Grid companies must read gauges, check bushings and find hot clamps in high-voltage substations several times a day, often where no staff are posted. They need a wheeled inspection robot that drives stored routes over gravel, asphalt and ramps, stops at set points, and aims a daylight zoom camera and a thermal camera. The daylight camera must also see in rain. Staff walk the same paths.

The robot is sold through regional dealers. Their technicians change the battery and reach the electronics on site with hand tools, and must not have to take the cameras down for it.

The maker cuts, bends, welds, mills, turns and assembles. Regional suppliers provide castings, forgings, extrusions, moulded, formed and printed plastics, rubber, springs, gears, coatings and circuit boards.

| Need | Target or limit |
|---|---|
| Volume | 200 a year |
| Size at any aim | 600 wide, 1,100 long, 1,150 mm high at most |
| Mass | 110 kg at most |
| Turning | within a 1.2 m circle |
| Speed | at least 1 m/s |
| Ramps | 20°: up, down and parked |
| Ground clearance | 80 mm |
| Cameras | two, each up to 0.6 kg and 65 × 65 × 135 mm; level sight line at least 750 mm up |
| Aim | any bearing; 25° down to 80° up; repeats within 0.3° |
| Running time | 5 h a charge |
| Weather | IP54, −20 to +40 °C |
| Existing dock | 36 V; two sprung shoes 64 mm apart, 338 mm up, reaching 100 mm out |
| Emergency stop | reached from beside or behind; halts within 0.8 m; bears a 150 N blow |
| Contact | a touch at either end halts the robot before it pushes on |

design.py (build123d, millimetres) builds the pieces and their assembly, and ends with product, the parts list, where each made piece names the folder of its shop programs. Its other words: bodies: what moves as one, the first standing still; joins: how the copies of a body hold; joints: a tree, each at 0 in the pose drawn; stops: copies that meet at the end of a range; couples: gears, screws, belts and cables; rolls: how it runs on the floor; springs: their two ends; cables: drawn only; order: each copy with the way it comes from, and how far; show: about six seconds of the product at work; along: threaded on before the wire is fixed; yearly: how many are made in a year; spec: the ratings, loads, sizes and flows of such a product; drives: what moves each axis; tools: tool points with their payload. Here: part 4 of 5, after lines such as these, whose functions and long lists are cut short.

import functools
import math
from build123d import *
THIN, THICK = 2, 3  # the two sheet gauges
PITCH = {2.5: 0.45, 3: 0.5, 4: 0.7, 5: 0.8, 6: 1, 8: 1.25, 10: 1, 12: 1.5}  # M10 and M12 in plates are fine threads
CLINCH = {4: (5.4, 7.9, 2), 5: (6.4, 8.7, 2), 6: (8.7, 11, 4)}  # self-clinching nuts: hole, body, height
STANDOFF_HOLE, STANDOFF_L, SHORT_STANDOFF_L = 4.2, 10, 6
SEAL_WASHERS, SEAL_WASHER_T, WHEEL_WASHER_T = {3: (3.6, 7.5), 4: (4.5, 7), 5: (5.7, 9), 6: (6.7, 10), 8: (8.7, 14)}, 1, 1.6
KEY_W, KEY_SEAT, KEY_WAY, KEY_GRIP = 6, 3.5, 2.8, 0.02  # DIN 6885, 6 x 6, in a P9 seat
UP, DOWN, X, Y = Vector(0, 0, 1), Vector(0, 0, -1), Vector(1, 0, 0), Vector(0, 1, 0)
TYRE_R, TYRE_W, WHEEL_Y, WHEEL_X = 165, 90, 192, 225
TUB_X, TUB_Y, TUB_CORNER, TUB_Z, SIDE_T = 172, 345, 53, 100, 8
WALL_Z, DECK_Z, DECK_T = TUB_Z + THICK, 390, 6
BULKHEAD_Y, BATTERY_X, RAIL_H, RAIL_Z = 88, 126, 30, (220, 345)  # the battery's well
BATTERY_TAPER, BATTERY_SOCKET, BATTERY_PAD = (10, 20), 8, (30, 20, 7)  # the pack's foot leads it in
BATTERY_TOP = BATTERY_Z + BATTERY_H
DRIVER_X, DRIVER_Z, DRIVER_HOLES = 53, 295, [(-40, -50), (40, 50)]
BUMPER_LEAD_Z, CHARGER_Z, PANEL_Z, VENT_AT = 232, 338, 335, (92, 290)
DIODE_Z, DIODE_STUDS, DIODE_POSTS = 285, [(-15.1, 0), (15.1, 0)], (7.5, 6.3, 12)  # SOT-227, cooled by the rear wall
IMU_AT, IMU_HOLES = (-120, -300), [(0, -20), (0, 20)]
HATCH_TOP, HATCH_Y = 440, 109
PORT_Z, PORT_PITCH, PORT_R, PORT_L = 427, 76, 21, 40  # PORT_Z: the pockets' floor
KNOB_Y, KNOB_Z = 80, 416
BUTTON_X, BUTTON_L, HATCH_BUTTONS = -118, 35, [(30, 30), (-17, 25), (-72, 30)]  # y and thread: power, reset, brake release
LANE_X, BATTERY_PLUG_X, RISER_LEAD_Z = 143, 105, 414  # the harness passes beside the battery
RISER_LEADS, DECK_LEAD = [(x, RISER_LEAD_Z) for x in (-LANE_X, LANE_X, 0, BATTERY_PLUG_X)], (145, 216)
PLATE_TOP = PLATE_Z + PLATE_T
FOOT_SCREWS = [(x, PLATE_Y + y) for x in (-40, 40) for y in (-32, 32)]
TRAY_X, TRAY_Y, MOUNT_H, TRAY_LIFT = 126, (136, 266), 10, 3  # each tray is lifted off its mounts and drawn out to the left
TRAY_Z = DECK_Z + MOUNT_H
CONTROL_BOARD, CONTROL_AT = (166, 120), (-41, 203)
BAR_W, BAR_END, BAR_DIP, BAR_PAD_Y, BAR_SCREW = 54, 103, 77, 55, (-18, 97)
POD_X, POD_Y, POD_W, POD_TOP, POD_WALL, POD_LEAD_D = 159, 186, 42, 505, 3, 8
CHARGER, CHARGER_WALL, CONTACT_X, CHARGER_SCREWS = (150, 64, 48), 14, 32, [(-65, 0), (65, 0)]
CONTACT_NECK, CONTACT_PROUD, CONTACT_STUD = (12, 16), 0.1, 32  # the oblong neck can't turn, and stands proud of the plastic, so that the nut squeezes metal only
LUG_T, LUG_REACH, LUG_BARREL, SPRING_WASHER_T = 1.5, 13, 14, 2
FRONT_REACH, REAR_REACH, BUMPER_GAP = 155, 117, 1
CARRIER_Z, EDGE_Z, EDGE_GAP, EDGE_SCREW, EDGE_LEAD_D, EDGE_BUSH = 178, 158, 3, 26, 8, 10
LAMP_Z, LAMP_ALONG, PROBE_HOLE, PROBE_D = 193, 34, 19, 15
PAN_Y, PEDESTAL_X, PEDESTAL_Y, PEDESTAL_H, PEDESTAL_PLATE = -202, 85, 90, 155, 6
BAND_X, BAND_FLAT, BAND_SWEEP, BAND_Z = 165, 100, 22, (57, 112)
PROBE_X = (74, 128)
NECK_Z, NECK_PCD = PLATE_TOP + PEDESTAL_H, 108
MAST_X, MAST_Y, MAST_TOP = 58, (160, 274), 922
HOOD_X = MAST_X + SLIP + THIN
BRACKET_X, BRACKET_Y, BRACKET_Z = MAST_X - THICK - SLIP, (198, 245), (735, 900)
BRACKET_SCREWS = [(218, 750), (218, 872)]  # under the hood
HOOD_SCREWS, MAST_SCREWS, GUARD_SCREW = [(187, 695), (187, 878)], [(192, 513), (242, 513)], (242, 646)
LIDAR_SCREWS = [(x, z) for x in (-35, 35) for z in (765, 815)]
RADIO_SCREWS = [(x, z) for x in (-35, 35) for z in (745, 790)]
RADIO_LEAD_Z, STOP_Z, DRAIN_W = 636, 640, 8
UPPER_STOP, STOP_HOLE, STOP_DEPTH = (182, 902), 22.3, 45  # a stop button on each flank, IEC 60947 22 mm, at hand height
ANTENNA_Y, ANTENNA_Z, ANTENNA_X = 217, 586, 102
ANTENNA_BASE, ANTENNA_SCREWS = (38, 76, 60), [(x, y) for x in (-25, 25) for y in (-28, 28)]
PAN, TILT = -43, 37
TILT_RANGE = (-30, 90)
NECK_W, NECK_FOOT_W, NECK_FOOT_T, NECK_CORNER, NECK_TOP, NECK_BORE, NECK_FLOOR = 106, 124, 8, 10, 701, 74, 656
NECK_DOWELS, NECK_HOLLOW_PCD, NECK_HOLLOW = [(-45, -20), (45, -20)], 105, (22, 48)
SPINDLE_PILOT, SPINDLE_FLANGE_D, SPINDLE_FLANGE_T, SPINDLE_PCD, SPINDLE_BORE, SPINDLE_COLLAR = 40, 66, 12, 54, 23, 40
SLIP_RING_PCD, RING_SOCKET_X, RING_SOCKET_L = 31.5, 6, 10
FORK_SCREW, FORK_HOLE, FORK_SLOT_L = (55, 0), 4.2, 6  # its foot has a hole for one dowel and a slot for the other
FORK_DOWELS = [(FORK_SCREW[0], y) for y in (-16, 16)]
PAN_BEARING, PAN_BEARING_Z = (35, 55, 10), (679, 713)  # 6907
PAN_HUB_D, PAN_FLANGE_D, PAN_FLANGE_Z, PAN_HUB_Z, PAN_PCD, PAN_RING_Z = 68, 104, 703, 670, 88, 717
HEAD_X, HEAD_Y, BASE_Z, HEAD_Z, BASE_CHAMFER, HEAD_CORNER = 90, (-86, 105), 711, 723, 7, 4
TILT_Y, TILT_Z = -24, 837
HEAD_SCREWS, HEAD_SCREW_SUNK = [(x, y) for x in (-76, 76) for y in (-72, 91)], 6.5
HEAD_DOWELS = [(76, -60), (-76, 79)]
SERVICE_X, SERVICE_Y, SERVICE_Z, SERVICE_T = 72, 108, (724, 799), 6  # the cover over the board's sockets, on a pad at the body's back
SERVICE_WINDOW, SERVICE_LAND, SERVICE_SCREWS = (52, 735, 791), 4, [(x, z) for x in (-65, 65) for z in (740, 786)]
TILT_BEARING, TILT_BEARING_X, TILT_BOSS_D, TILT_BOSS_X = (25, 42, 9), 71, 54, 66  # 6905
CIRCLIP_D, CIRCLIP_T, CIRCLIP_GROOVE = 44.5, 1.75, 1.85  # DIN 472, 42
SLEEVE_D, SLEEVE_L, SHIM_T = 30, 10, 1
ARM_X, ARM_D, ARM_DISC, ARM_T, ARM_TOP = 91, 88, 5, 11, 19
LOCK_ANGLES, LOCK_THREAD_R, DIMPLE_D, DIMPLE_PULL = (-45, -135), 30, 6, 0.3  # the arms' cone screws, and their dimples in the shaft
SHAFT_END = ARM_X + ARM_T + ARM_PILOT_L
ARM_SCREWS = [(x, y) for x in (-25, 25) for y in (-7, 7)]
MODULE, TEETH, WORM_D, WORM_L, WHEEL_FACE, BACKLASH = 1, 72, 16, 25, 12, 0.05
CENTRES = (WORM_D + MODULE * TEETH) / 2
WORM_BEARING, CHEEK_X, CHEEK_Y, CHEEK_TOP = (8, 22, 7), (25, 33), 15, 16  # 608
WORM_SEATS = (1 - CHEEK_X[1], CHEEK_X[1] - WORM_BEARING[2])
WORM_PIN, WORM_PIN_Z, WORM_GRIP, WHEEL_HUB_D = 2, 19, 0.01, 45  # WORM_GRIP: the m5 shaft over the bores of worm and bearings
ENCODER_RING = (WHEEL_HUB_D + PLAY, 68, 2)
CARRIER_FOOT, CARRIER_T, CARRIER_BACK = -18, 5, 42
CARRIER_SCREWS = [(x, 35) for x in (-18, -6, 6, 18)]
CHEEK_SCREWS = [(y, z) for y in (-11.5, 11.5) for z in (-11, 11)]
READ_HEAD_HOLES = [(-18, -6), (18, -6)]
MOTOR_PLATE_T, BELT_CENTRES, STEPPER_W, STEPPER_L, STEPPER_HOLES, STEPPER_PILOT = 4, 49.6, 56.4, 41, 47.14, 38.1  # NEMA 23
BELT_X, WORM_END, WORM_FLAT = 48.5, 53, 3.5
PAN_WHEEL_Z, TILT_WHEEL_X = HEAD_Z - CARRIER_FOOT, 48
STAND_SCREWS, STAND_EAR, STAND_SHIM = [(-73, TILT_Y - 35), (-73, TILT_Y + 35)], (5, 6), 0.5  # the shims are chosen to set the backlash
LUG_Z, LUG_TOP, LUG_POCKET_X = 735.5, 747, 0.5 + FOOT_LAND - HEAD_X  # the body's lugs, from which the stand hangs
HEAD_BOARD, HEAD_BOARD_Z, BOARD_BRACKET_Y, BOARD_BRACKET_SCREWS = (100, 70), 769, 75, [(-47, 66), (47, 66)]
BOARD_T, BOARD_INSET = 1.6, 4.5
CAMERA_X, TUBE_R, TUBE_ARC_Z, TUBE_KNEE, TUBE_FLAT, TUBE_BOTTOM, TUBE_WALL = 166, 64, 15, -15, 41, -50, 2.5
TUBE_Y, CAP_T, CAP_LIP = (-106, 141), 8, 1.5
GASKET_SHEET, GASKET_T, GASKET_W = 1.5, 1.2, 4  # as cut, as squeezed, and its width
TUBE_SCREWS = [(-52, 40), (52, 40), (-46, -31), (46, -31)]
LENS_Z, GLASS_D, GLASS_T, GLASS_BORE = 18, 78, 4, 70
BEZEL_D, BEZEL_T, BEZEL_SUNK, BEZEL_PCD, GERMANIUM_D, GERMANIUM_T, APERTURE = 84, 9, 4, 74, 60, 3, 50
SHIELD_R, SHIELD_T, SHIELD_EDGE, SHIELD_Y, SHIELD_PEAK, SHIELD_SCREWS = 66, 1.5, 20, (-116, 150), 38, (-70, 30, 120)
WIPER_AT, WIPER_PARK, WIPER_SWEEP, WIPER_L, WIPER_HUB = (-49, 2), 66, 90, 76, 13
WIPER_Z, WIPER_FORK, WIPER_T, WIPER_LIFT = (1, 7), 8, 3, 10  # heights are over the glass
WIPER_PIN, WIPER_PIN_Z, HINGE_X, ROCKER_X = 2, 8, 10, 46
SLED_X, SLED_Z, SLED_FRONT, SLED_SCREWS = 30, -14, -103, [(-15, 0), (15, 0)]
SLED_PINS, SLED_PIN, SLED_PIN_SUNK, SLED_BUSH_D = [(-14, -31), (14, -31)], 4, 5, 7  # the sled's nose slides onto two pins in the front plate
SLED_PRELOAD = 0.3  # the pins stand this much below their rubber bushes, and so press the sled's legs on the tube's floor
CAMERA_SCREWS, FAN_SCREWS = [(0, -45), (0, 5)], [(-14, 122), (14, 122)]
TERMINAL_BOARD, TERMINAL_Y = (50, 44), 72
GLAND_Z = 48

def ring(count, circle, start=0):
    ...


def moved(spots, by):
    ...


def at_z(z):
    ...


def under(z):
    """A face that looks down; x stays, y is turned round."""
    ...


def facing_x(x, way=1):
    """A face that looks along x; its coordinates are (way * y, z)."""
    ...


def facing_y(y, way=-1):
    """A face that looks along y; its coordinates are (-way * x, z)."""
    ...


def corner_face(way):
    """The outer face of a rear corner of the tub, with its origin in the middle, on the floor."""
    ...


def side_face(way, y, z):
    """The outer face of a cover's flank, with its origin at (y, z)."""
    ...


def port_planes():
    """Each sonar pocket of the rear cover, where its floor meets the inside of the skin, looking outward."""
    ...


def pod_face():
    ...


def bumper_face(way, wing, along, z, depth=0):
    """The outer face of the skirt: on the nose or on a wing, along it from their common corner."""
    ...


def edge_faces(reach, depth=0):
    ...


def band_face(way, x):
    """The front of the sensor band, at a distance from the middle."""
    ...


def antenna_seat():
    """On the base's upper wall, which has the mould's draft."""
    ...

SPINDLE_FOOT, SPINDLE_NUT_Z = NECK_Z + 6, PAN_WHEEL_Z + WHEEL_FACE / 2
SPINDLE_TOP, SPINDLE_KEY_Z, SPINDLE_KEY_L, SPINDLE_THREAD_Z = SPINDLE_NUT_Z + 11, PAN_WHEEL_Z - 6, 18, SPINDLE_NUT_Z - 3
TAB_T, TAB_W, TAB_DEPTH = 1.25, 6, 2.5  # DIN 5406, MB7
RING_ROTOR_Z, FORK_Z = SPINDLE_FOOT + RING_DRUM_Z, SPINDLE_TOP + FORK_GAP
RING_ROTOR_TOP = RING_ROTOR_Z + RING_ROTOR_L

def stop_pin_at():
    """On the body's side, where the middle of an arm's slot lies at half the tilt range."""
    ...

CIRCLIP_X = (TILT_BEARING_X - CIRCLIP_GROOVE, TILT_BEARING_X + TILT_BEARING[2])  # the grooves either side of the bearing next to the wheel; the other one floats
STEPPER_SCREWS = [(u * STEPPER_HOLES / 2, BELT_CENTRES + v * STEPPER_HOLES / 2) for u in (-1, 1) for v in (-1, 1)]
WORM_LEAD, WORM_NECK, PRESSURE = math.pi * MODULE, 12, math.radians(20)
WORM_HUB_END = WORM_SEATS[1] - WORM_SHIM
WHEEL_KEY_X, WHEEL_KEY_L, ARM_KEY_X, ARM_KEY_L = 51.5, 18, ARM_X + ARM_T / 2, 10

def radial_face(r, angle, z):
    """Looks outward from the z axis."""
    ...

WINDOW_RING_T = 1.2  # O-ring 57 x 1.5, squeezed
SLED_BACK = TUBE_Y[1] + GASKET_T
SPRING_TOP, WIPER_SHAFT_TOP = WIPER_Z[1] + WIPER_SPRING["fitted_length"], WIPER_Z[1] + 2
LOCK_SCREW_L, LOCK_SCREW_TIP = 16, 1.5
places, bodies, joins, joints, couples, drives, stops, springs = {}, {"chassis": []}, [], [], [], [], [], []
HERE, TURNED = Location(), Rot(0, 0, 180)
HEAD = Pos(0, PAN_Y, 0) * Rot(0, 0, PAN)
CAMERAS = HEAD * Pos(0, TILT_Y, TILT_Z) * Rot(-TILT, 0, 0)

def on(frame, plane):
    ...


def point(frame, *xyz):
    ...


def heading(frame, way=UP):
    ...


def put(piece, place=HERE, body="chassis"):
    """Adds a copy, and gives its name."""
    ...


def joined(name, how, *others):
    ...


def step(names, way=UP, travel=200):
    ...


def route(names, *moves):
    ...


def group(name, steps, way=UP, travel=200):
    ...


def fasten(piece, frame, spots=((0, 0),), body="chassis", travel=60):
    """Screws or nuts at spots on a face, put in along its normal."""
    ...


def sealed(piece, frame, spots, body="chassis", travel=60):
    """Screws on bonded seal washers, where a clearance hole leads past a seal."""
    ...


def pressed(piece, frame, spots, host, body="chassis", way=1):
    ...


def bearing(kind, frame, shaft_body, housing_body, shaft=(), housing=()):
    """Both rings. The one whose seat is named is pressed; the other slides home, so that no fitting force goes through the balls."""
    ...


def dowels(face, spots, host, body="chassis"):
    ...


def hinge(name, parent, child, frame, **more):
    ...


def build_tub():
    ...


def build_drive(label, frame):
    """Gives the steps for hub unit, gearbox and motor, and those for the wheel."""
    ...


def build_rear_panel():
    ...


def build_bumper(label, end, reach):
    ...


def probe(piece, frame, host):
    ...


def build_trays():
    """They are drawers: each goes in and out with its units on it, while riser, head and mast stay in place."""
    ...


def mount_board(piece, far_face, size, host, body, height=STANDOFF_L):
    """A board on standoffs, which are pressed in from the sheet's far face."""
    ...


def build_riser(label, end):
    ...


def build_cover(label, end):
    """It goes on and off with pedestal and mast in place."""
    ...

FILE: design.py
def build_battery():
    """It is changed through the hatch, and passes under the cameras when they are parked level."""
    walls = {"Bulkhead-1": facing_y(-BULKHEAD_Y, 1), "Bulkhead-2": facing_y(BULKHEAD_Y), "Battery rail-1": facing_x(-BATTERY_X), "Battery rail-3": facing_x(BATTERY_X, -1)}
    steps = [step(joined(put("Battery pad", face.location * Pos(0, RAIL_Z[0])), "glue", wall), face.z_dir, 40) for wall, face in walls.items()]
    pack = put("Battery")
    pads = [joined(put("Battery pad", Pos(0, way * BAR_PAD_Y, BATTERY_TOP)), "glue", pack) for way in (-1, 1)]
    x, y = BAR_SCREW
    return [step(joined(put("Battery mat"), "glue", "Floor-1"), UP, 340), *steps, route(pack, UP * 330, X * 450),
            route(pads, UP * 100, X * 450), route(put("Battery bar"), UP * 100, X * 450),
            fasten("Cap screw M5x12", at_z(DECK_Z + 2 * THICK).location, [(x, y), (-x, -y)])]


def build_hatch():
    lid = [step(put("Hatch"))]
    for y, d in HATCH_BUTTONS:
        seat = Pos(BUTTON_X, y, HATCH_TOP)
        lid += [fasten(f"Push button {d}", seat), fasten(f"Ring nut M{d}", on(seat, under(-THIN)))]
    steps = [{"group": "hatch", "steps": lid}, route("@hatch", UP * 60, X * 450)]
    for way in (-1, 1):
        face, spots = side_face(way, 0, KNOB_Z).location, [(-KNOB_Y, 0), (KNOB_Y, 0)]
        steps += [fasten("Seal washer M6", face, spots), fasten("Star knob", face * Pos(0, 0, SEAL_WASHER_T), spots)]
    return steps


def build_pedestal():
    frame = Pos(0, PAN_Y, PLATE_TOP)
    back = put("Pedestal back", frame)
    sides = [joined(put("Pedestal side", frame * Pos(way * (PEDESTAL_X - THIN / 2), 0)), "weld", back) for way in (-1, 1)]
    front = joined(put("Pedestal front", frame), "weld", *sides, back)
    plates = [joined(put(piece, frame * Pos(0, 0, z)), "weld", back, *sides, front) for piece, z in (("Pedestal foot", 0), ("Pedestal top", PEDESTAL_H - PEDESTAL_PLATE))]
    wings = [[joined(put("Pedestal wing", frame * Pos(0, 0, z) * Rot(0, turn, 0)), "weld", back, side, front) for side, turn in zip(sides, (180, 0))] for z in (BAND_Z[0] + THIN / 2, BAND_Z[1] - THIN / 2)]
    steps = [step(plates[1]), pressed("Stud M6x20", on(frame, at_z(PEDESTAL_H - PEDESTAL_PLATE)), ring(4, NECK_PCD), plates[1], way=-1),
             step(back, Y), step(sides, -Y), step(plates[0], -Y), step(front, -Y), step(wings[0], DOWN), step(wings[1]),
             dowels(on(frame, at_z(PEDESTAL_H)), NECK_DOWELS, plates[1])]
    for way in (-1, 1):
        for x in PROBE_X:
            steps += probe("Sonar probe", on(frame, band_face(way, x)), front)
    return [*group("pedestal", steps), fasten("Cap screw M6x16", on(TURNED, at_z(PLATE_TOP + PEDESTAL_PLATE)), FOOT_SCREWS, travel=200)]

def build_mast():
    def side_nuts(host, x, spots):
        return [pressed("Clinch nut M4", facing_x(way * x, -way).location, [(-way * y, z) for y, z in spots], host) for way in (-1, 1)]

    def side_screws(piece, x, spots):
        return [fasten(piece, facing_x(way * x, way).location, [(way * y, z) for y, z in spots], travel=30) for way in (-1, 1)]

    foot, column, guard = put("Mast foot"), put("Mast column"), put("Switch guard")
    weldment = [step(column), *side_nuts(column, MAST_X - THICK, moved(ANTENNA_SCREWS, (ANTENNA_Y, ANTENNA_Z)) + HOOD_SCREWS), step(joined(put("Mast back"), "weld", column), Y)]
    stop = on(Pos(0, 0, STOP_Z), facing_y(MAST_Y[1], 1))
    steps = [*group("mast foot", [step(foot), *side_nuts(foot, BRACKET_X - THICK, MAST_SCREWS)]), fasten("Cap screw M6x12", at_z(PLATE_TOP + THICK).location, FOOT_SCREWS),
             *group("mast", weldment), *side_screws("Button screw M4x10", MAST_X, MAST_SCREWS),
             fasten("Stop button", stop), route(put("Stop button nut", on(stop, under(-THICK))), Y * -50, UP * 350),
             *group("switch guard", [step(guard), *side_nuts(guard, BRACKET_X - THIN, [GUARD_SCREW])], UP, 320), *side_screws("Button screw M4x8", MAST_X, [GUARD_SCREW]),
             pressed("Grommet", facing_y(MAST_Y[0]).location, [(0, RADIO_LEAD_Z)], column), step(put("Radio"), -Y, 60), fasten("Button screw M4x10", facing_y(MAST_Y[0] + THICK, 1).location, RADIO_SCREWS, travel=220)]
    for way in (-1, 1):
        side = on(Pos(0, ANTENNA_Y, ANTENNA_Z), facing_x(way * MAST_X, way))
        top = on(side, antenna_seat())
        aerial = [step(put("Antenna base", side)), fasten("Antenna", top), route(put("Thin nut M8", on(top, under(-THICK))), heading(top) * -12, X * -way * 80)]
        steps += [pressed("Grommet", side, [(0, 0)], column), *group(f"antenna {way + 2}", aerial, X * way),
                  fasten("Button screw M4x8", side * Pos(0, 0, THICK), ANTENNA_SCREWS, travel=80)]
    for way in (-1, 1):
        upper_stop = on(Pos(0, *UPPER_STOP), facing_x(way * MAST_X, way))
        steps += [fasten("Stop button", upper_stop), route(put("Stop button nut", on(upper_stop, under(-THICK))), X * -way * 50, UP * 60)]
    bracket = put("Lidar bracket")
    scanner = [step(bracket), *side_nuts(bracket, BRACKET_X - THICK, BRACKET_SCREWS), step(put("Lidar", Pos(0, BRACKET_Y[1])), Y),
               fasten("Cap screw M5x10", facing_y(BRACKET_Y[1] - THICK).location, LIDAR_SCREWS)]
    steps += [*group("lidar", scanner, UP, 250), *side_screws("Countersunk M4x10", MAST_X, BRACKET_SCREWS)]
    hood = put("Mast hood")
    brow = joined(put("Mast brow"), "weld", hood)
    cowl = [step(hood), step(joined(put("Hood floor"), "weld", hood), DOWN, 100), step(brow), step(joined(put("Mast lid"), "weld", brow))]
    return [*steps, *group("hood", cowl, Y, 250), *side_screws("Button screw M4x8", HOOD_X, HOOD_SCREWS)]


def build_worm_unit(axis, frame, wheel, mesh_angle):
    """mesh_angle: where the worm lies, in the wheel's own frame."""
    worm_body, rotor_body, out = f"{axis} worm", f"{axis} rotor", heading(frame, X)
    tooth = 360 / TEETH
    along = on(frame, facing_x(0))
    shaft, plate = along * Rot(0, 0, -TEETH * ((mesh_angle - tooth / 2) % tooth)), along * Pos(0, 0, CHEEK_X[1])
    carrier, spindle = put("Worm carrier", frame, "head"), put("Worm shaft", shaft, worm_body)
    worm, pin = joined(put("Worm", shaft, worm_body), "press", spindle), on(shaft, facing_x(-WORM_NECK / 2))
    far, near = (bearing(608, along * Pos(0, 0, z), worm_body, "head", shaft=[spindle]) for z in WORM_SEATS)
    motor = plate * Pos(0, BELT_CENTRES)
    stator, rotor = put("Stepper", motor, "head"), put("Stepper rotor", motor, rotor_body)
    large, small = shaft * Pos(0, 0, BELT_X), along * Pos(0, BELT_CENTRES, BELT_X)
    pulleys = [put("Pulley 40T", large, worm_body), put("Pulley 20T", small, rotor_body)]
    belt = put("Belt", along * Pos(0, 0, BELT_X), "head")
    steps = [step(carrier), step(put("Encoder head", frame, "head"), heading(frame), 60),
             fasten("Button screw M3x6", frame * Pos(0, 0, CARRIER_FOOT + CARRIER_T + BOARD_T), READ_HEAD_HOLES, "head"),
             *group(worm_body, [step(spindle), step(worm, out, 80), step(joined(put("Dowel 2x12", pin * Pos(0, WORM_PIN_Z), worm_body), "press", spindle, worm), heading(pin), 40), step(far, -out, 40),
                                fasten("Worm shim", along * Pos(0, 0, WORM_HUB_END), body=worm_body), step(near, out, 60)], out, 120),
             fasten("Motor plate", plate, body="head"), fasten("Countersunk M3x10", plate * Pos(0, 0, MOTOR_PLATE_T), CHEEK_SCREWS, "head"),
             step([stator, rotor], -out, 100), fasten("Button screw M4x10", plate * Pos(0, 0, MOTOR_PLATE_T), STEPPER_SCREWS, "head"), step(pulleys, out, 40),
             fasten("Set screw M3x5", on(large, facing_x(WORM_FLAT + 5)), [(0, -7.5)], worm_body, 10),
             fasten("Set screw M3x5", on(small, facing_x(2.675 + 5)), [(0, -7.5)], rotor_body, 10),
             {"put": [belt], "in_place": "wound"}]  # an endless belt, slipped on with the motor slid in
    hinge(worm_body, "head", worm_body, along)
    hinge(rotor_body, "head", rotor_body, motor)
    couples.extend([{"follows": worm_body, "drive": axis, "ratio": -TEETH, "between": [worm, wheel]},
                    {"follows": rotor_body, "drive": worm_body, "between": pulleys[::-1], "belt": belt}])
    drives.append({"joint": axis, "by": [stator, rotor], "rated": 10, "peak": 15, "speed": {"pan": 60, "tilt": 30}[axis]})  # the peak is the driver's current limit
    return steps


def wheel_with_ring(piece, frame, body):
    wheel = put(piece, frame, body)
    magnet = joined(put("Encoder ring", frame * Pos(0, 0, -WHEEL_FACE / 2 - ENCODER_RING[2]), body), "glue", wheel)
    return wheel, [step(wheel), step(magnet, -heading(frame), 40)]


def build_wiper(pivot, plate):
    """Gives the steps for its motor, and for the sprung arm with the blade."""
    glass, ahead = pivot * Pos(0, 0, CAP_T), heading(pivot)
    pin = lambda x, length: on(glass, facing_y(length / 2)) * Pos(x, WIPER_PIN_Z)
    motor = [put("Wiper motor", pivot, "cameras"), put("Wiper shaft", pivot, "wiper")]
    hub, arm = put("Wiper hub", glass, "wiper"), put("Wiper arm", glass, "wiper arm")
    spring = put("Wiper spring", glass * Pos(0, 0, WIPER_Z[1]), "wiper")
    blade = [put("Wiper blade", glass, "wiper blade"), put("Blade back", glass, "wiper blade")]
    lever = [step(hub), step(spring, ahead, 30), step(arm, ahead, 30), pressed("Dowel 2x8", pin(HINGE_X, WIPER_FORK), [(0, 0)], hub, "wiper"),
             step(blade, -ahead, 30), pressed("Dowel 2x6", pin(ROCKER_X, 6), [(0, 0)], arm, "wiper arm")]
    hinge("wiper", "cameras", "wiper", pivot, range=[-WIPER_SWEEP, 0])
    hinge("wiper lift", "wiper", "wiper arm", pin(HINGE_X, 0), range=[0, WIPER_LIFT])
    hinge("wiper blade", "wiper arm", "wiper blade", pin(ROCKER_X, 0), range=[-WIPER_LIFT, 0], after={"wiper lift": WIPER_LIFT}, holds_by="load")  # the glass sets it
    stops.extend([{"joint": "wiper lift", "at": 0, "between": [blade[0], plate]}, {"joint": "wiper lift", "at": WIPER_LIFT, "between": [arm, motor[1]]}])
    springs.append({"copy": spring, "from": ["wiper", list(point(glass, 0, 0, WIPER_Z[1]))], "to": ["wiper arm", list(point(glass, 0, 0, SPRING_TOP))]})
    drives.append({"joint": "wiper", "by": motor, "rated": 0.15, "peak": 0.3, "speed": 180})
    return [step(motor, -ahead), *group("wiper", lever, ahead, 40),
            fasten("Set screw M3x5", on(glass, facing_x(-WIPER_HUB / 2, -1)), [(0, sum(WIPER_Z) / 2)], "wiper", 20)]


def build_housing(way):
    frame, seat = CAMERAS * Pos(way * CAMERA_X, 0, 0), on(CAMERAS, facing_x(way * ARM_X, way))
    kind, out, ahead = ("Camera", "", "Imager")[way + 1], heading(seat), heading(frame, -Y)
    shell = put(f"{kind} tube", frame, "cameras")
    tube = [step(shell), step(joined(put("Tilt arm", seat, "cameras"), "glue", shell), -out),  # bedded in flange sealant; the pilot and the screws carry it
            fasten("Countersunk M4x16", on(seat, under(0)), ARM_SCREWS, "cameras")]
    tip = (TILT_BEARING[0] - DIMPLE_D + LOCK_SCREW_TIP) / 2 + DIMPLE_PULL
    steps = [*group(f"{kind} tube".lower(), tube, out),
             *(fasten("Cone screw", on(seat, radial_face(tip + LOCK_SCREW_L, angle, ARM_T / 2)), body="cameras", travel=40) for angle in LOCK_ANGLES)]
    face, back = on(frame, facing_y(TUBE_Y[0] - GASKET_T)), on(frame, facing_y(SLED_BACK, 1))
    plate, lens = put(f"{kind} front", face, "cameras"), face * Pos(0, LENS_Z)
    if way < 0:
        window = [step(joined(put("Glass", lens * Pos(0, 0, CAP_T - GLASS_T), "cameras"), "glue", plate), ahead), *build_wiper(face * Pos(*WIPER_AT) * Rot(0, 0, WIPER_PARK), plate)]
    else:
        floor = lens * Pos(0, 0, CAP_T - BEZEL_SUNK)
        window = [fasten("Window O-ring", floor, body="cameras"), fasten("Germanium window", floor * Pos(0, 0, WINDOW_RING_T), body="cameras"),
                  fasten("Bezel", floor, body="cameras"), *sealed("Button screw M3x10", on(lens, under(0)), ring(3, BEZEL_PCD, -90), "cameras")]
    window.append(pressed("Dowel 4x16", on(face, under(SLED_PIN_SUNK)), [(x, SLED_PRELOAD - z) for x, z in SLED_PINS], plate, "cameras"))
    sled, below = put("Camera sled", frame, "cameras"), on(frame, under(SLED_Z - THIN))
    standoffs, *board = mount_board("Terminal board", frame * Pos(0, TERMINAL_Y, SLED_Z - THIN), TERMINAL_BOARD, sled, "cameras")
    insides = [step(sled), standoffs, pressed("Sled bush", on(frame, facing_y(SLED_FRONT)), SLED_PINS, sled, "cameras"),
               fasten("Rear cap", back, body="cameras"), fasten("Button screw M3x6", on(back, under(-THIN)), SLED_SCREWS, "cameras"), *board,
               fasten({"Camera": "Zoom camera", "Imager": "Thermal imager"}[kind], frame, body="cameras"),
               fasten("Button screw M4x8", below, [(x, -y) for x, y in CAMERA_SCREWS], "cameras"),
               fasten("Fan", frame, body="cameras"), fasten("Button screw M3x8", below, [(x, -y) for x, y in FAN_SCREWS], "cameras"),
               fasten("Gland" if way < 0 else "Breather", back * Pos(0, GLAND_Z, CAP_T), body="cameras")]
    for name, end, content in ((f"{kind} front".lower(), face, [step(plate), *window]), (f"{kind} sled".lower(), back, insides)):
        steps += [fasten("Tube gasket", end * Pos(0, 0, -(GASKET_T + GASKET_SHEET) / 2), body="cameras"), *group(name, content, heading(end), 300),
                  fasten("Countersunk M4x20", end * Pos(0, 0, CAP_T), TUBE_SCREWS, "cameras")]
    roof = frame * Pos(0, 0, TUBE_ARC_Z + SHIELD_R + SHIELD_T)
    steps += [fasten("Sun shield", frame, body="cameras", travel=120), fasten("Button screw M4x8", roof, [(0, y) for y in SHIELD_SCREWS[::1 if way > 0 else 2]], "cameras")]
    if way < 0:
        steps += [fasten("Work lamp", frame, body="cameras"), fasten("Button screw M4x12", roof * Pos(0, SHIELD_SCREWS[1], 3), body="cameras")]
    return steps


def build_head():
    post, across = Pos(0, PAN_Y, 0), heading(HEAD, X)
    level = lambda z: post * Pos(0, 0, z)
    spindle, hub, base = put("Pan spindle", post), put("Pan hub", HEAD, "head"), put("Head base", HEAD, "head")
    slip_ring = [put("Slip ring", level(SPINDLE_FOOT)), put("Slip ring rotor", HEAD * Pos(0, 0, RING_ROTOR_Z), "head")]
    lower, upper = (bearing(6907, level(z), "chassis", "head", housing=[hub]) for z in PAN_BEARING_Z)
    pan_wheel, pan_wheel_steps = wheel_with_ring("Pan wheel", level(PAN_WHEEL_Z), "chassis")
    tilt_wheel, tilt_wheel_steps = wheel_with_ring("Tilt wheel", on(CAMERAS, Plane((-TILT_WHEEL_X, 0, 0), DOWN, X)), "cameras")
    hinge("pan", "chassis", "head", level(BASE_Z))
    hinge("tilt", "head", "cameras", on(CAMERAS, facing_x(0, -1)), range=[end - TILT for end in TILT_RANGE])
    pan_unit, tilt_unit = HEAD * Pos(0, CENTRES, PAN_WHEEL_Z), on(HEAD, Plane((-TILT_WHEEL_X, TILT_Y, TILT_Z - CENTRES), -Y, X))
    foot = Pos(0, 0, CARRIER_FOOT + CARRIER_T)
    from_below = lambda spots: [(x, -y) for x, y in spots]
    turntable = [step(hub), step(lower, DOWN, 60), step(joined(put("Lip seal 40x55", on(post, under(PAN_BEARING_Z[0] - 1)), "head"), "press", hub), DOWN, 40),
                 fasten("Pan spacer", level(PAN_BEARING_Z[0] + PAN_BEARING[2])), step(upper, UP, 40),
                 {"put": [put("Pan O-ring", level(PAN_RING_Z), "head")], "in_place": "opened"}, step(base), fasten("Countersunk M5x16", on(HEAD, under(PAN_FLANGE_Z)), ring(4, PAN_PCD, 22.5), "head"),
                 pressed("Dowel 4x16", on(HEAD, at_z(HEAD_Z - 7)), HEAD_DOWELS + FORK_DOWELS, base, "head")]
    tilt_drive = [*build_worm_unit("tilt", tilt_unit, tilt_wheel, TILT), step(put("Tilt stand", HEAD, "head"), -across),
                  fasten("Cap screw M5x16", tilt_unit * foot, CARRIER_SCREWS, "head", 100)]
    bracket = put("Board bracket", HEAD, "head")
    board, cover = on(HEAD * Pos(0, 0, HEAD_BOARD_Z), facing_y(BOARD_BRACKET_Y, 1)), on(HEAD, facing_y(SERVICE_Y))
    steps = [step(put("Neck", post)), step(spindle), fasten("Cap screw M5x16", on(post, under(NECK_Z + 6)), ring(4, SPINDLE_PCD, 45)),
             step(slip_ring, DOWN), fasten("Button screw M3x8", on(post, under(SPINDLE_FOOT - 2.5)), ring(3, SLIP_RING_PCD)), *group("turntable", turntable),
             step(joined(put("Key 6x6x18", level(SPINDLE_KEY_Z) * Pos(PAN_BEARING[0] / 2 - KEY_SEAT, 0)), "press", spindle), X, 150),
             *group("pan wheel", pan_wheel_steps), fasten("Tab washer", level(SPINDLE_NUT_Z)), fasten("Lock nut KM7", level(SPINDLE_NUT_Z + TAB_T)),
             *group("pan drive", build_worm_unit("pan", pan_unit, pan_wheel, 90 + PAN), heading(HEAD, Y)),
             fasten("Cap screw M5x12", pan_unit * foot, CARRIER_SCREWS, "head", 120),
             step(put("Torque tube", HEAD, "head")), step(put("Drive fork", HEAD, "head")),
             fasten("Button screw M4x8", on(HEAD, at_z(HEAD_Z + THIN)), [FORK_SCREW], "head", 120),
             *group("head board", [step(bracket), *mount_board("Head board", board, HEAD_BOARD, bracket, "head", SHORT_STANDOFF_L)], heading(HEAD, Y), 80),
             fasten("Button screw M4x8", on(HEAD, at_z(HEAD_Z + THIN)), BOARD_BRACKET_SCREWS, "head", 120),
             step(put("Sealing cord", HEAD, "head"))]
    axle = on(CAMERAS, Plane((0, 0, 0), DOWN, -X))
    body, shaft = put("Head body", HEAD, "head"), put("Tilt shaft", axle, "cameras")
    key = lambda piece, z, side=HERE: joined(put(piece, axle * side * Pos(TILT_BEARING[0] / 2 - KEY_SEAT, 0, z), "cameras"), "press", shaft)
    hood = [step(body), *group("tilt wheel", tilt_wheel_steps, DOWN), *group("tilt shaft", [step(shaft), step(key("Key 6x6x18", WHEEL_KEY_X), heading(axle, X), 40)], across, 300),
            fasten("Sleeve", axle * Pos(0, 0, TILT_BEARING_X - SLEEVE_L), body="cameras", travel=80)]
    clip = lambda x: [step(joined(put("Circlip", on(CAMERAS, facing_x(-x - (CIRCLIP_GROOVE - CIRCLIP_T) * (x < TILT_BEARING_X), -1)), "head"), "snap", body), -across, 80)]
    for way in (-1, 1):
        side = lambda x: on(CAMERAS, facing_x(way * x, way))
        y, z = stop_pin_at()
        inner_clip, outer_clip = map(clip, CIRCLIP_X) if way < 0 else ([], [])
        hood += [*inner_clip, step(bearing(6905, side(TILT_BEARING_X), "cameras", "head", shaft=[shaft]), across * way, 80), *outer_clip,
                 fasten("Sleeve", side(ARM_X - SHIM_T - SLEEVE_L), body="cameras"), pressed("Lip seal 30x42", side(HEAD_X - 7.5), [(0, 0)], body, "head"),
                 fasten("Shim", side(ARM_X - SHIM_T), body="cameras"), step(key("Key 6x6x10", -way * ARM_KEY_X, TURNED), -heading(axle, X), 40),
                 dowels(on(HEAD, facing_x(way * HEAD_X, way)), [(way * y, z)], body, "head")]
    # The tilt mesh is closed with the body open, and shimmed to 0.05 of backlash; the pan's is set to the same on the open base
    hood += [fasten("Stand shim", on(HEAD, under(LUG_Z)), from_below(STAND_SCREWS), "head"),
             {"group": "tilt drive", "steps": tilt_drive}, route("@tilt drive", DOWN * 12, heading(HEAD, Y) * 4, DOWN * 200),
             fasten("Cap screw M5x16", on(HEAD, under(LUG_Z - STAND_SHIM - STAND_EAR[1])), from_below(STAND_SCREWS), "head")]
    steps += [*group("head body", hood, UP, 250), *sealed("Cap screw M5x16", on(HEAD, under(BASE_Z + HEAD_SCREW_SUNK)), from_below(HEAD_SCREWS), "head", 80),
              *build_housing(-1), *build_housing(1)]
    # The body goes on and off with its four leads hanging out of the service window; they are plugged in there
    steps += [*group("service cover", [step(put("Service cover", cover, "head")), fasten("Cover cord", cover, body="head")], heading(HEAD, Y), 60),
              fasten("Button screw M4x12", on(HEAD, facing_y(SERVICE_Y + SERVICE_T, 1)), SERVICE_SCREWS, "head")]
    nuts = [route(put("Nut M6", level(NECK_Z + NECK_FOOT_T) * Pos(x, y)), UP * 8, Vector(x, y, 0) * 4) for x, y in ring(4, NECK_PCD)]
    return [*group("head", steps, UP, 100), *nuts]


WHEEL_FRAMES = {f"{end} {side}": Plane((way * TUB_X, y, TYRE_R), (0, way, 0), (way, 0, 0)).location
                for end, y in (("front", -WHEEL_Y), ("rear", WHEEL_Y)) for side, way in (("right", -1), ("left", 1))}
order = build_tub()
drive_steps, wheel_steps, wheels = zip(*(build_drive(label, frame) for label, frame in WHEEL_FRAMES.items()))
order += [*sum(drive_steps, []), *build_rear_panel(), *build_bumper("Front", HERE, FRONT_REACH), *build_bumper("Rear", TURNED, REAR_REACH),
          *build_riser("Front", TURNED), *build_riser("Rear", HERE), *build_trays(), *build_pedestal(), *build_mast(), *build_head(), *build_battery(),
          *build_cover("Front", TURNED), *build_cover("Rear", HERE), *build_hatch(), *sum(wheel_steps, [])]


# ---------------------------------------------------------------- harness

# Sockets, in their board's own coordinates
CONTROL_PLUGS = {"supply": (68, -51), "drives": (44, -51), "computer": (16, -51), "battery": (-11, -51), "head": (-27, -51), "front sonars": (-44, -51), "front bumper": (-60, -51),
                 "charger": (65, 51), "coil": (49, 51), "microphone": (36, 51), "lidar": (24, 51), "radio": (13, 51), "stop": (-13, 51), "rear sonars": (-44, 51), "rear bumper": (-60, 51), "hatch": (-77, 0)}
HEAD_PLUGS = {"supply": (-32, 12), "pan motor": (-30, 27), "tilt motor": (-6, 14), "pan encoder": (-36, -11), "tilt encoder": (-17, -11), "camera": (8, -14), "imager": (8, -26)}
TERMINAL_PLUGS = {"supply": (0, -1), "camera": (0, -14), "fan": (-11, 14), "lamp": (0, 14), "wiper": (-17, 0)}
RED, DARK, GREY = "#b02a20 rubber", "black rubber", "grey rubber"


def harness(d, finish, *legs):
    """A cable through the corners of its legs, each (body, frame, corners), with bends of 3.2 diameters' radius."""
    corners = [(body, point(frame, *corner)) for body, frame, run in legs for corner in run]
    ways = [(b - a).normalized() for (_, a), (_, b) in zip(corners, corners[1:])]
    through = [(*corners[0], ways[0])]
    for (body, corner), before, after in zip(corners[1:], ways, ways[1:]):
        reach = 3.2 * d * math.tan(math.radians(before.get_angle(after)) / 2)
        through += [(body, corner - before * reach, before), (body, corner + after * reach, after)]
    through.append((*corners[-1], ways[-1]))
    through = [b for a, b in zip([None] + through, through) if a is None or (b[1] - a[1]).length > 0.5]
    return {"d": d, "finish": finish, "through": [[body, [round(v, 2) for v in at], [round(v, 4) for v in way]] for body, at, way in through]}


def lead(d, finish, *corners, frame=HERE, body="chassis"):
    return harness(d, finish, (body, frame, corners))


def from_board(plug, height, along=0):
    """Up out of a socket of the control board."""
    x, y = moved([CONTROL_PLUGS[plug]], CONTROL_AT)[0]
    return [(x + along, y, TRAY_Z + STANDOFF_L + BOARD_T), (x + along, y, height)]


def lane(grommet, place, *ys):
    """Corners on one of the six places in the risers' grommets."""
    (x, z), = moved([ring(6, 11.5)[place]], RISER_LEADS[grommet])
    return [(x, y, z) for y in ys]


def behind(face, depth, side=0, out=12):
    """The back of a sensor that sits in a face, and a corner further in."""
    return [tuple(face.from_local_coords((side, 0, -z))) for z in (depth, depth + out)]


def chain(d, faces, depth, side, out, frame=HERE):
    """Links from each sensor to the next."""
    return [lead(d, DARK, *behind(a, depth, side, out), *behind(b, depth, -side, out)[::-1], frame=frame) for a, b in zip(faces, faces[1:])]


def deck_loop(start, end):
    """Slack behind a riser, which pays out as the cover slides off; it is folded between two places across the deck."""
    return [(start, 304, DECK_Z + 6), (end, 304, DECK_Z + 6), (end, 328, DECK_Z + 6), (start, 328, DECK_Z + 6)]


def pedestal_loop(way):
    """Slack in the pedestal: its plug comes 200 out of the top, to meet the slip ring before the head is set down."""
    corners = [(5, 0, 30), (5, -45, 30), (64, -45, 42), (64, 72, 66), (RING_SOCKET_X, 72, 96), (RING_SOCKET_X, 0, 108)]
    return [*((way * x, PAN_Y + y, PLATE_TOP + z) for x, y, z in corners), (way * RING_SOCKET_X, PAN_Y, SPINDLE_FOOT - RING_SOCKET_L)]


def power_cables():
    terminal_y, drop_y, feed_z, post_z, socket_z = BULKHEAD_Y + THICK + 30, TRAY_Y[0] - 7, 262, 446, BATTERY_TOP + BATTERY_SOCKET

    def to_drivers(x, z, way=1):
        """Down into a bay, between the riser's step and the tray."""
        return [(x, way * drop_y, z), (x, way * (drop_y + 3), 380), (x, way * 146, 330), (x, way * 146, feed_z), (x, way * terminal_y, feed_z)]

    def to_front_drivers(place, x, z):
        """Along the left lane and across the front bay."""
        return [*lane(1, place, drop_y, -drop_y), (100, -drop_y, z), *to_drivers(x, z, -1)]

    found = [lead(7, RED, (BATTERY_PLUG_X + 4, 48, socket_z), (BATTERY_PLUG_X + 4, 48, RISER_LEAD_Z), (BATTERY_PLUG_X + 4, 120, RISER_LEAD_Z), (118, 142, 422), (118, 218, 428), (82, 218, 428), (65.4, 236.3, 428)),  # battery to fuse
             lead(7, RED, (99, 240, 428), (141, 230, 428), (141, 230, 374), (132, 305, 374), (132, 305, 350.5)),  # fuse to main switch
             lead(7, RED, (132, 305, 319.5), (132, 305, 295), (148, 200, 295), (138, 200, 400), (134, 198, 449), (99, 187, 446)),  # main switch to contactor
             lead(7, DARK, (BATTERY_PLUG_X - 4, 30, socket_z), (BATTERY_PLUG_X - 4, 30, RISER_LEAD_Z + 3), (BATTERY_PLUG_X - 4, 122, RISER_LEAD_Z + 3), (95, 144, 419.5)),  # battery to bus bar
             lead(3.5, RED, *from_board("supply", 458, -2), (94, 160, 458), (94, 181.5, post_z + 1)),
             lead(3.5, DARK, *from_board("supply", 440, 2), (62, 152, 440), (62, 152, 422)),
             lead(3, GREY, *from_board("coil", 438), (30, 200, 438), (46, 200, 438)),
             lead(5, RED, (57, 186, post_z), (-22, 186, post_z), (-22, drop_y + 32, post_z), *to_drivers(-22, post_z)),  # rear drivers
             lead(5, DARK, (59, 145, 419), (40, drop_y, 424), *to_drivers(14, 424)[:2], *to_drivers(-14, 424)[2:]),
             lead(5, RED, (62, 181, post_z), (62, drop_y, 451), (112, drop_y, 451), *to_front_drivers(1, 14, 436)),
             lead(5, DARK, (94, 149, 422), (94, 149, 442), (124, 149, 436), *lane(1, 0, 142, -drop_y), (100, -drop_y, 428), *to_drivers(22, 428, -1))]
    for end in (HERE, TURNED):
        low, side = DRIVER_Z - 58, DRIVER_X + 48
        found += [lead(5, finish, (25, y, low), (25, y, low - 18), (-25, y, low - 18), (-25, y, low), frame=end) for finish, y in ((RED, 98), (DARK, 105), (GREY, 112))]
        for way in (-1, 1):
            socket = WHEEL_Y + way * 35.5
            found += [lead(d, finish, (way * side, 106, z), (way * 135, 106, z), (way * 135, socket, z), (way * 80, socket, z), frame=end) for d, finish, z in ((7, DARK, 330), (5, GREY, 319))]
    return found + [lead(5, GREY, *from_board("drives", 438, -4), (-12, drop_y + 12, 452), *to_drivers(-30, 440)),
                    lead(5, GREY, *from_board("drives", 464, 4), (50, 138, 464), (112, 138, 464), *to_front_drivers(4, 30, 420))]

def charging_cables():
    """Dock and socket each feed the pack through a diode, so neither makes the other live."""
    (x, y, top), socket_z, lug_z = DIODE_POSTS, BATTERY_TOP + BATTERY_SOCKET, CHARGER_Z - LUG_REACH
    post = lambda u, v, out: [(u * x, TUB_Y - THICK - top - depth, DIODE_Z + v * y) for depth in (0, out)]
    lug = lambda way, y: [(way * CONTACT_X, TUB_Y + CHARGER[2] - CHARGER_WALL - CONTACT_PROUD - LUG_BARREL, lug_z), (way * CONTACT_X, y, lug_z)]
    socket = lambda u, v, out: [tuple(corner_face(-1).from_local_coords((u, PANEL_Z + v, -30 - depth))) for depth in (0, out)]
    return [lead(5, RED, *lug(1, 305), *post(1, 1, 25)[::-1]), lead(5, RED, *socket(5, -5, 25), *post(-1, 1, 30)[::-1]),
            lead(5, DARK, *lug(-1, 310), *socket(7, 4, 20)[::-1]),  # the dock's minus
            lead(5, DARK, *post(0, -1, 45), (2.9, 250, 350), (2.9, 129, 350), *lane(2, 5, 129, 0), (BATTERY_PLUG_X, 0, 409), (BATTERY_PLUG_X, 0, socket_z)),  # both cathodes and the minus, to the pack
            lead(4, GREY, *from_board("charger", 434, 2), (10, 232, 433), (-140, 226, 433), (-140, 226, 360), *socket(-6, 4, 45)[::-1]),  # the socket's volts and its auxiliary contact
            lead(2.5, GREY, *socket(-5, -6, 40), *post(1, 1, 45)[::-1]),  # the dock's volts
            lead(3, GREY, *from_board("battery", 432), (-30, 140, 432), *lane(2, 3, 128, 60), (-5.8, 14, 401), (BATTERY_PLUG_X, 14, 401), (BATTERY_PLUG_X, 14, socket_z))]


def signal_cables():
    over, pod = 464, pod_face()
    (y, z), back = UPPER_STOP, MAST_Y[1] - STOP_DEPTH
    found = [lead(5, GREY, *from_board("computer", 458), (20, 122, 458), (108, 122, 458), *lane(1, 2, 134, -136), (60, -136, 410), (-10, -140, 412), (-10, -157, 412)),
             lead(5, GREY, (40, -157, 436), (40, -139, 436), (74, -139, 426), (74, -167, 426)),  # computer to switch
             lead(3, GREY, (IMU_AT[0], -292, DECK_Z + 20), (IMU_AT[0], -292, 421), (IMU_AT[0], -235, 421), (-100, -235, 421)),
             lead(5, DARK, *from_board("head", 452), (-107.1, 140, 452), *lane(0, 1, 134, -134), (-107.1, -140, over), (-5, PAN_Y, over), *pedestal_loop(-1)),
             lead(5, GREY, (85, -215, 430), (85, -215, over), (5, PAN_Y, over), *pedestal_loop(1)),  # switch to slip ring
             lead(3, DARK, *from_board("microphone", 450), (84, 260, 450), (84, 282, 420), *deck_loop(84, 20), (128, 328, DECK_Z + 6), (162, 276, 422), (162, 204, 424),
                  *(tuple(pod.offset(out).origin) for out in (-14, 8)), (POD_X, POD_Y, POD_TOP - 25), (POD_X, POD_Y, POD_TOP - 12)),
             lead(4, DARK, *from_board("stop", 450), (0, 216, 458), (0, 216, STOP_Z), (0, back, STOP_Z)),
             lead(4, DARK, (6, back, STOP_Z + 4), (18, 200, STOP_Z + 4), (18, y, 700), (-4, y, z - 40), (-4, y, z), (MAST_X - STOP_DEPTH, y, z)),
             lead(4, DARK, (MAST_X - STOP_DEPTH, y, z + 6), (STOP_DEPTH - MAST_X, y, z + 6))]  # all three stop buttons are in series
    buttons = [Plane((BUTTON_X, y, HATCH_TOP)) for y, _ in HATCH_BUTTONS]
    start, (entry, slack) = from_board("hatch", 438), lane(2, 2, 130, -60)  # its loop lets the hatch be lifted and unplugged
    found += [lead(4, GREY, *start, (start[0][0], entry[1], 428), (-40, entry[1], 420), entry, slack, (-70, -60, 400), (-70, 30, 375), *behind(buttons[0], BUTTON_L, -3, 30)[::-1]),
              *chain(2.5, buttons, BUTTON_L, 3, 10)]
    for (x, y, z), drop, plug in (((8, BRACKET_Y[1], 790), 208, "lidar"), ((-5, MAST_Y[0] - 2, RADIO_LEAD_Z + 3), 196, "radio")):
        found.append(lead(5, DARK, *from_board(plug, 440), (x, drop, 458), (x, drop, z), (x, y, z)))
    for (x, y, z), drop, place, port in (((-8, BRACKET_Y[1], 790), 208, 2, 92), ((5, MAST_Y[0] - 2, RADIO_LEAD_Z + 3), 196, 0, 78)):  # to the switch
        (a, b), high = lane(0, place, 136 - 2 * place, 2 * place - 132), 448 + 4 * place
        found.append(lead(5, GREY, (x, y, z), (x, drop, z), (x, drop, 458), (a[0] + 26, a[1] + 10, 458), a, b, (b[0] + 26, b[1], high), (port, b[1], high), (port, -185, high), (port, -185, 430)))
    for way in (-1, 1):
        stud = behind(Plane(on(Pos(0, ANTENNA_Y, ANTENNA_Z), facing_x(way * MAST_X, way)) * antenna_seat().location), 12, 0, 25)
        found.append(lead(3, DARK, (way * 3, MAST_Y[0] - 2, RADIO_LEAD_Z - 4), (way * 3, 178, RADIO_LEAD_Z - 4), (way * 30, ANTENNA_Y, ANTENNA_Z), *stud[::-1]))
    return found


def sensor_cables():
    ports = [port.shift_origin(port.from_local_coords((0, PORT_R / 2))) for port in sorted(port_planes(), key=lambda port: -port.origin.X)]
    band = [Plane(Pos(0, PAN_Y, PLATE_TOP) * band_face(way, x).location) for way in (-1, 1) for x in PROBE_X[::way]]
    turn = lambda corners: [(-x, -y, z) for x, y, z in corners]
    to_cover = lambda way, port: [(way * 80, 280, 416), *deck_loop(way * 80, way * -10), (way * 96, 328, DECK_Z + 6), (way * 96, 282, 412), *behind(port, PORT_L + 7, way * -3, 20)[::-1]]
    found = [*chain(2.5, ports, PORT_L + 7, 3, 10), *chain(2.5, ports, PORT_L + 7, 3, 10, TURNED), *chain(2.5, band, 22, 3, 12),
             lead(3, DARK, *from_board("rear sonars", 432), *to_cover(-1, ports[-1])),
             lead(3, DARK, *from_board("front sonars", 446, -3), (-128, 152, 446), *lane(0, 3, 146, -150), (-130, -190, 412), (-130, -262, 412), (-80, -262, 416), *turn(to_cover(1, ports[0]))),
             lead(3, DARK, *from_board("front sonars", 434, 3), (-115, 158, 434), *lane(0, 5, 154, -165), (-107.1, -195, 456), (0, -218, 456), (0, -218, 506),
                  (24, -150, 512), (-40, -150, 516), (-40, -232, 556), *behind(band[0], 22, -3, 24)[::-1])]
    deck_x, deck_y = DECK_LEAD
    ways_out = {FRONT_REACH: [*from_board("front bumper", 438), (-130, 168, 438), *lane(0, 4, 166, -deck_y), (-deck_x, -deck_y, 350), (-deck_x, -290, 290), (0, -310, BUMPER_LEAD_Z)],
                REAR_REACH: [*from_board("rear bumper", 430), (-deck_x, 238, 430), (-deck_x, 238, 350), (-deck_x, 275, 280), (0, 310, BUMPER_LEAD_Z)]}
    for reach, end in ((FRONT_REACH, HERE), (REAR_REACH, TURNED)):
        frame, edges = end * Pos(0, -TUB_Y - reach), sorted(edge_faces(reach), key=lambda face: face.origin.X)
        inside = [(0, 48, BUMPER_LEAD_Z), (0, 48, EDGE_Z), (-150, 66, EDGE_Z), *behind(edges[0], EDGE_BUSH, -1.5, 22)[::-1]]
        found += [harness(5, DARK, ("chassis", HERE, ways_out[reach]), ("chassis", frame, inside)), *chain(2.5, edges, EDGE_BUSH, 1.5, 12, frame)]
    lamps, frame = [bumper_face(way, True, LAMP_ALONG, LAMP_Z) for way in (-1, 1)], Pos(0, -TUB_Y - FRONT_REACH)
    branch = [*behind(edge_faces(FRONT_REACH)[1], EDGE_BUSH, 0, 10), (-150, 58, 167), (-45, 44, 167), (-45, 44, 196), (-120, 52, 195), *behind(lamps[0], 22, -3, 14)[::-1]]  # from the end of the bumper's cable
    return found + [lead(2.5, DARK, *branch, frame=frame), *chain(2.5, lamps, 22, 3, 12, frame)]


def head_cables():
    """Those of the body are clipped along its flanks, outside the worms and belts."""
    face_y = BOARD_BRACKET_Y + SHORT_STANDOFF_L + BOARD_T

    def from_head_board(plug, y, side, z):
        """Out of a socket, and across the board to one side of it."""
        u, v = HEAD_PLUGS[plug]
        return [(-u, face_y, HEAD_BOARD_Z + v), (math.copysign(8, side) - u, y, HEAD_BOARD_Z + v), (side, y, z)]

    def from_terminals(plug, z):
        (x, y), = moved([TERMINAL_PLUGS[plug]], (0, TERMINAL_Y))
        return [(x, y, SLED_Z - THIN + STANDOFF_L + BOARD_T), (x, y, z)]

    in_head = functools.partial(lead, frame=HEAD, body="head")
    found = [in_head(5, DARK, *from_head_board("supply", 92, 66, 781), (62, 4, 781), (0, 0, 783), (0, 0, RING_ROTOR_TOP)),  # loose in the torque tube
             in_head(4, DARK, *from_head_board("pan motor", 91, 63, 796), (63, 40, 800), (56, 32, 838), (15, 32, 836), (15, 32, 818.8)),
             in_head(2, GREY, *from_head_board("pan encoder", 91, 59, 758), (59, 70, 745), (20, 70, 745), (20, 70, 759.7), (20, 54.6, 759.7), (20, 54.6, 729.6), (20, 48.1, 729.6)),
             in_head(4, DARK, *from_head_board("tilt motor", 97, 73, 788), (73, -22, 796), (29.8, -22, 798)),
             in_head(2, GREY, *from_head_board("tilt encoder", 95, -64, 762), (-62, 50, 764), (-29.3, -4, 766), (-29.3, -4, 782.4), (-59.4, -4, 782.4), (-59.4, -4, 788.9))]
    for way, plug, x, z in ((-1, "camera", 47, 762), (1, "imager", 37, 753)):
        frame = CAMERAS * Pos(way * CAMERA_X, 0, 0)
        in_housing = functools.partial(lead, frame=frame, body="cameras")
        loop = [*from_head_board(plug, 97, 73, z), (73, -40, z), (x, -70, 766), (x, -70, 800)]  # hangs slack under the shaft
        shaft = [(x, way * 2.2, -40), (x, way * 2.2, 0), (way * (SHAFT_END + 14), way * 2.2, 0)]
        slack = [(-way * 41, 128, -4), (-way * 44, 128, 28), (-way * 44, 30, 28), (-way * 16, 34, 40), *from_terminals("supply", 34)[::-1]]  # lets the sled out as far as its sockets
        found += [harness(4, DARK, ("head", HEAD, loop), ("cameras", CAMERAS, shaft), ("cameras", frame, slack)),
                  in_housing(4, GREY, *from_terminals("camera", 22), (0, 28, 22)), in_housing(2, DARK, *from_terminals("fan", 12), (-17, 104, -6), (-17, FAN_SCREWS[0][1] - 6, -6))]
        if way < 0:
            x, z = WIPER_AT
            found += [in_housing(5, DARK, *from_terminals("lamp", GLAND_Z), (0, 191, GLAND_Z), (0, 191, 114), (0, 12, 114)),
                      in_housing(3, DARK, *from_terminals("wiper", 24), (-22, 36, 26), (-46, 36, 26), (-46, 130, 26), (x, 130, z), (x, TUBE_Y[0] + 47, z))]
    return found


# Supply
#   36 V  battery, 50 A fuse, main switch; 10 mm2. Its BMS counts the charge, and reports it with cell volts and temperatures on socket "battery" (CAN).
#         Dock and charging socket feed the pack's fused charge port at 10 A, each through a diode; socket "charger" reads both. A plugged-in charger bars both directions.
#   36 V  drive bus, behind the contactor: 40 A rated, 76 A for a second; 6 mm2 to each pair of drivers. Only their capacitors hang on it while it is filled through 100 ohms.
#   36 V  5 A, from the contactor's live post to the control board, which has a 6.3 A fuse. The hand charger feeds the board too, through a 3 A fuse and a diode.
#   24 V  5 A, control board: switched, lidar, radio, head board and the drivers' logic; behind the stop relays, the head's motors; behind the delay relay, contactor coil and brakes
#         Lidar and radio share a 2 A fuse, and the brake release's line to the hatch has another.
#   12 V  3.5 A, control board: switched, computer and switch on a 3.15 A fuse, and sonars, marker lamps and microphone on one of 1 A;  3.3 V 0.08 A for its logic
#   12 V  2 A, head board: cameras, fans, work lamp;  3.3 V 0.08 A for its logic and the encoders
# Loads
#   wheel motors   one servo driver each, by the black 7 mm cable; encoders and brakes by the grey one; CAN, logic supply, run and limit lines and the brakes' 24 V from socket "drives"
#   stop buttons   two NC contacts each, in series on socket "stop", and a self-holding force-guided relay for each channel. Pan, tilt and wiper lose their supply at once, and the
#                  drivers their run line, each behind its own diode and fuse; they ramp down at 1.5 m/s2, and 1.3 s later the delay relay drops contactor and brakes (stop category 1).
#                  Only the reset button pulls the relays again, through the NC contacts of all three. The controller reads button, relays and both lines, and can only switch off.
#   safety edges   one loop with an 8k2 end resistor a bumper. Pressed, crushed or cut, it bars its direction on the drivers' limit inputs; the controller reads it too, and drops the
#                  stop relays if the wheels run on. The sonars slow the robot to 0.1 m/s, from which the quick stop of 3 m/s2 takes 5.7 mm with 40 ms of delay; the edges give 9.
#   hatch buttons  socket "hatch": power, reset, and a brake release that is held while the robot is pushed. The power button starts the converters; the controller holds them on,
#                  sheds the switched loads at 15 % of charge and lets go at 10 %, which stays as the reserve for the brake release
#   sonars         three chains on one RS-485 bus, from sockets "front sonars" and "rear sonars"
#   lidar, radio   24 V from their sockets, data to the Ethernet switch;  inertial unit: from the computer
#   pan and tilt   two M8 plugs under the neck, slip ring, head board; a stepper driver, set to 1.4 A, and an encoder socket for each axis, behind the service cover
#   cameras, fans, lamp, wiper  head board, through the hollow tilt shaft, to a terminal board in each housing
# Each cable ends in a keyed plug or a lug, and is tied to its neighbours; plugs and ties are not drawn
cables = [*power_cables(), *charging_cables(), *signal_cables(), *sensor_cables(), *head_cables()]

# ---------------------------------------------------------------- the parts list

BLACK, BLUE, WHITE, BARE, STEEL = "#17181a paint", "#4169b0 paint", "#e2e2d8 paint", "aluminium", "stainless steel"
SHEET, PLATE, STAINLESS = "aluminium 5052-H32", "aluminium 6061-T6", "stainless steel 303"


def made(material, finish, *names):
    return {name: {"folder": name.lower().replace(" ", "_"), "material": material, "finish": finish} for name in names}


def unit(name, finish, grams, threads=(), **more):
    return {"bought": name, "finish": finish, "grams": grams, **({"threads": list(threads)} if threads else {}), **more}


def thread(plane, spots, d, depth, pitch=None, male=False):
    """Threads that run from the plane into the part."""
    return [{"male": male, "d": d, "pitch": pitch or PITCH[d], "from": list(plane.from_local_coords(p)), "to": list(plane.offset(-depth).from_local_coords(p))} for p in spots]


def based(spots):
    return [(u, -v) for u, v in spots]


CENTRE = [(0, 0)]
SCREW_KINDS = {"Cap screw": "ISO4762", "Button screw": "ISO7380", "Cover screw": "ISO7380", "Countersunk": "ISO10642", "Bolt": "ISO4017", "Set screw": "ISO4026", "Tapping screw": "TAPPING"}
DRIVER_FIXING = [(-u, v) for u, v in DRIVER_HOLES]
GEARBOX, SERVO = "right-angle planetary gearbox 40:1, size 80, hollow shaft 20", "servo motor 36 V 400 W 3000 rpm, 60 flange, with 24 V 1.3 N m brake and 2500-line encoder"
STEPPER, SLIP_RING = "stepper motor NEMA 23 x 41, 24 V 2.8 A 0.55 N m", "slip ring 22, 18 ways 2 A, Ethernet rated, with two M8 sockets and two flats on its rotor"
WIPER, BLADE = "sealed gear motor 24 V 2 W 0.15 N m with absolute angle sensor, open collector, M10 nose", "wiper blade, 60 long, on a rocking back"
WORM_SET = "of a catalogue worm set, module 1, 72:1"
STOP = "emergency stop switch 22 mm, twist release, 2 NC, IP67 front and back"
pieces = {
    **made(SHEET, BLACK, "Floor", "Front wall", "Rear wall", "Wall rib", "Bulkhead", "Riser", "Plate spacer", "Front carrier", "Rear carrier", "Mast column", "Mast back", "Mast foot", "Mast hood", "Hood floor", "Mast brow", "Mast lid"),
    **made(PLATE, BLACK, "Side plate", "Deck", "Battery rail", "Hatch cleat", "Handle cleat", "Cleat strap", "Cover cleat"),
    **made(SHEET, BLUE, "Front cover", "Rear cover", "Hatch"), **made(PLATE, BLUE, "Sonar pocket"),
    **made(SHEET, WHITE, "Pedestal front", "Pedestal back", "Pedestal side", "Pedestal wing", "Pedestal foot", "Pedestal top", "Sun shield"), **made(SHEET, "white paint", "Rim half", "Inner rim half"),
    **made(PLATE, WHITE, "Top plate", "Neck", "Head base", "Service cover", "Tilt arm", "Camera front", "Imager front", "Rear cap"),
    **made("aluminium 6063-T6", WHITE, "Camera tube", "Imager tube"), **made("aluminium A356", WHITE, "Head body"),
    **made(SHEET, BARE, "Battery bar", "Computer tray", "Power tray", "Lidar bracket", "Switch guard", "Board bracket", "Drive fork", "Camera sled"),
    **made(PLATE, BARE, "Hub housing", "Worm carrier", "Motor plate", "Tilt stand"), **made(PLATE, "#26272b anodised aluminium", "Pan hub", "Bezel", "Wiper hub", "Wiper arm"),
    **made("alloy steel 42CrMo4", "#9a9440 zinc steel", "Axle"), **made("alloy steel 42CrMo4", "blackened steel", "Worm shaft"),
    **made("steel C45", "#9a9440 zinc steel", "Wheel hub"),
    **made(STAINLESS, STEEL, "Pan spindle", "Tilt shaft", "Sleeve", "Bearing spacer", "Pan spacer"), **made("stainless steel 304", STEEL, "Wiper spring"),
    **made("ABS", "#232327 plastic", "Front bumper", "Rear bumper"), **made("ASA", "black plastic", "Antenna base", "Sonar holder"), **made("PA12", "black plastic", "Microphone pod", "Torque tube"),
    **made("acetal (POM)", "black plastic", "Charging block"), **made("copper", "silver", "Dock contact"),
    **made("rubber EPDM", "black rubber", "Battery mat", "Tube gasket", "Pod gasket"), **made("foam", "black rubber", "Hatch seal", "Flank seal", "Plate seal", "Battery pad"),
    **made("FR4", "green plastic", "Control board", "Head board", "Terminal board"),
    **{name: {"bought": f"{standard} {name.split()[-1]}", "finish": "blackened stainless steel" if kind == "Cover screw" else STEEL}
       for name in places for kind, standard in SCREW_KINDS.items() if name.startswith(kind + " ")},
    "Stud M4x10": {"bought": "STUD M4x10"}, "Nut M4": {"bought": "ISO4032 M4"},
    "Stud M6x20": {"bought": "STUD M6x20"}, "Nut M6": {"bought": "ISO4032 M6"}, "Nut M8": {"bought": "ISO4032 M8"}, "Thin nut M8": {"bought": "ISO4035 M8"}, "Lock nut M12": {"bought": "ISO7040 M12", "finish": "#9a9440 zinc steel"},
    "Washer M12": unit("heavy washer DIN 7349 13x30x6", "#9a9440 zinc steel", 26), "Washer M8": {"bought": "ISO7089 M8"}, "Shim": unit("shim ring DIN 988 25x35x1", STEEL, 4),
    **{f"Clinch nut M{size}": {"bought": f"CLINCH M{size}"} for size in CLINCH},
    **{f"Seal washer M{size}": unit(f"bonded seal washer {bore}x{outside}x1", "zinc steel", round((outside ** 2 - bore ** 2) * 0.005, 2))
       for size, (bore, outside) in SEAL_WASHERS.items()},  # steel ring and rubber lip are drawn as one
    **{f"Standoff M3x{length}": {"bought": f"STANDOFF M3x{length}"} for length in (SHORT_STANDOFF_L, STANDOFF_L)},
    **{f"Dowel {size}": {"bought": f"ISO2338 {size}"} for size in ("2x6", "2x8", "2x12", "4x16", "5x10")}, "Gland": {"bought": "GLAND M12"},
    **{f"Bearing {kind} {ring_name}": {"bought": f"BEARING {kind}"} for kind in (6205, 608) for ring_name in ("inner", "outer")},
    **{f"Bearing {kind} {ring_name}": unit(f"ball bearing {kind}-2RS{play}", "steel", grams) for kind, play, grams in ((6905, "", 21), (6907, " C3", 37)) for ring_name in ("inner", "outer")},
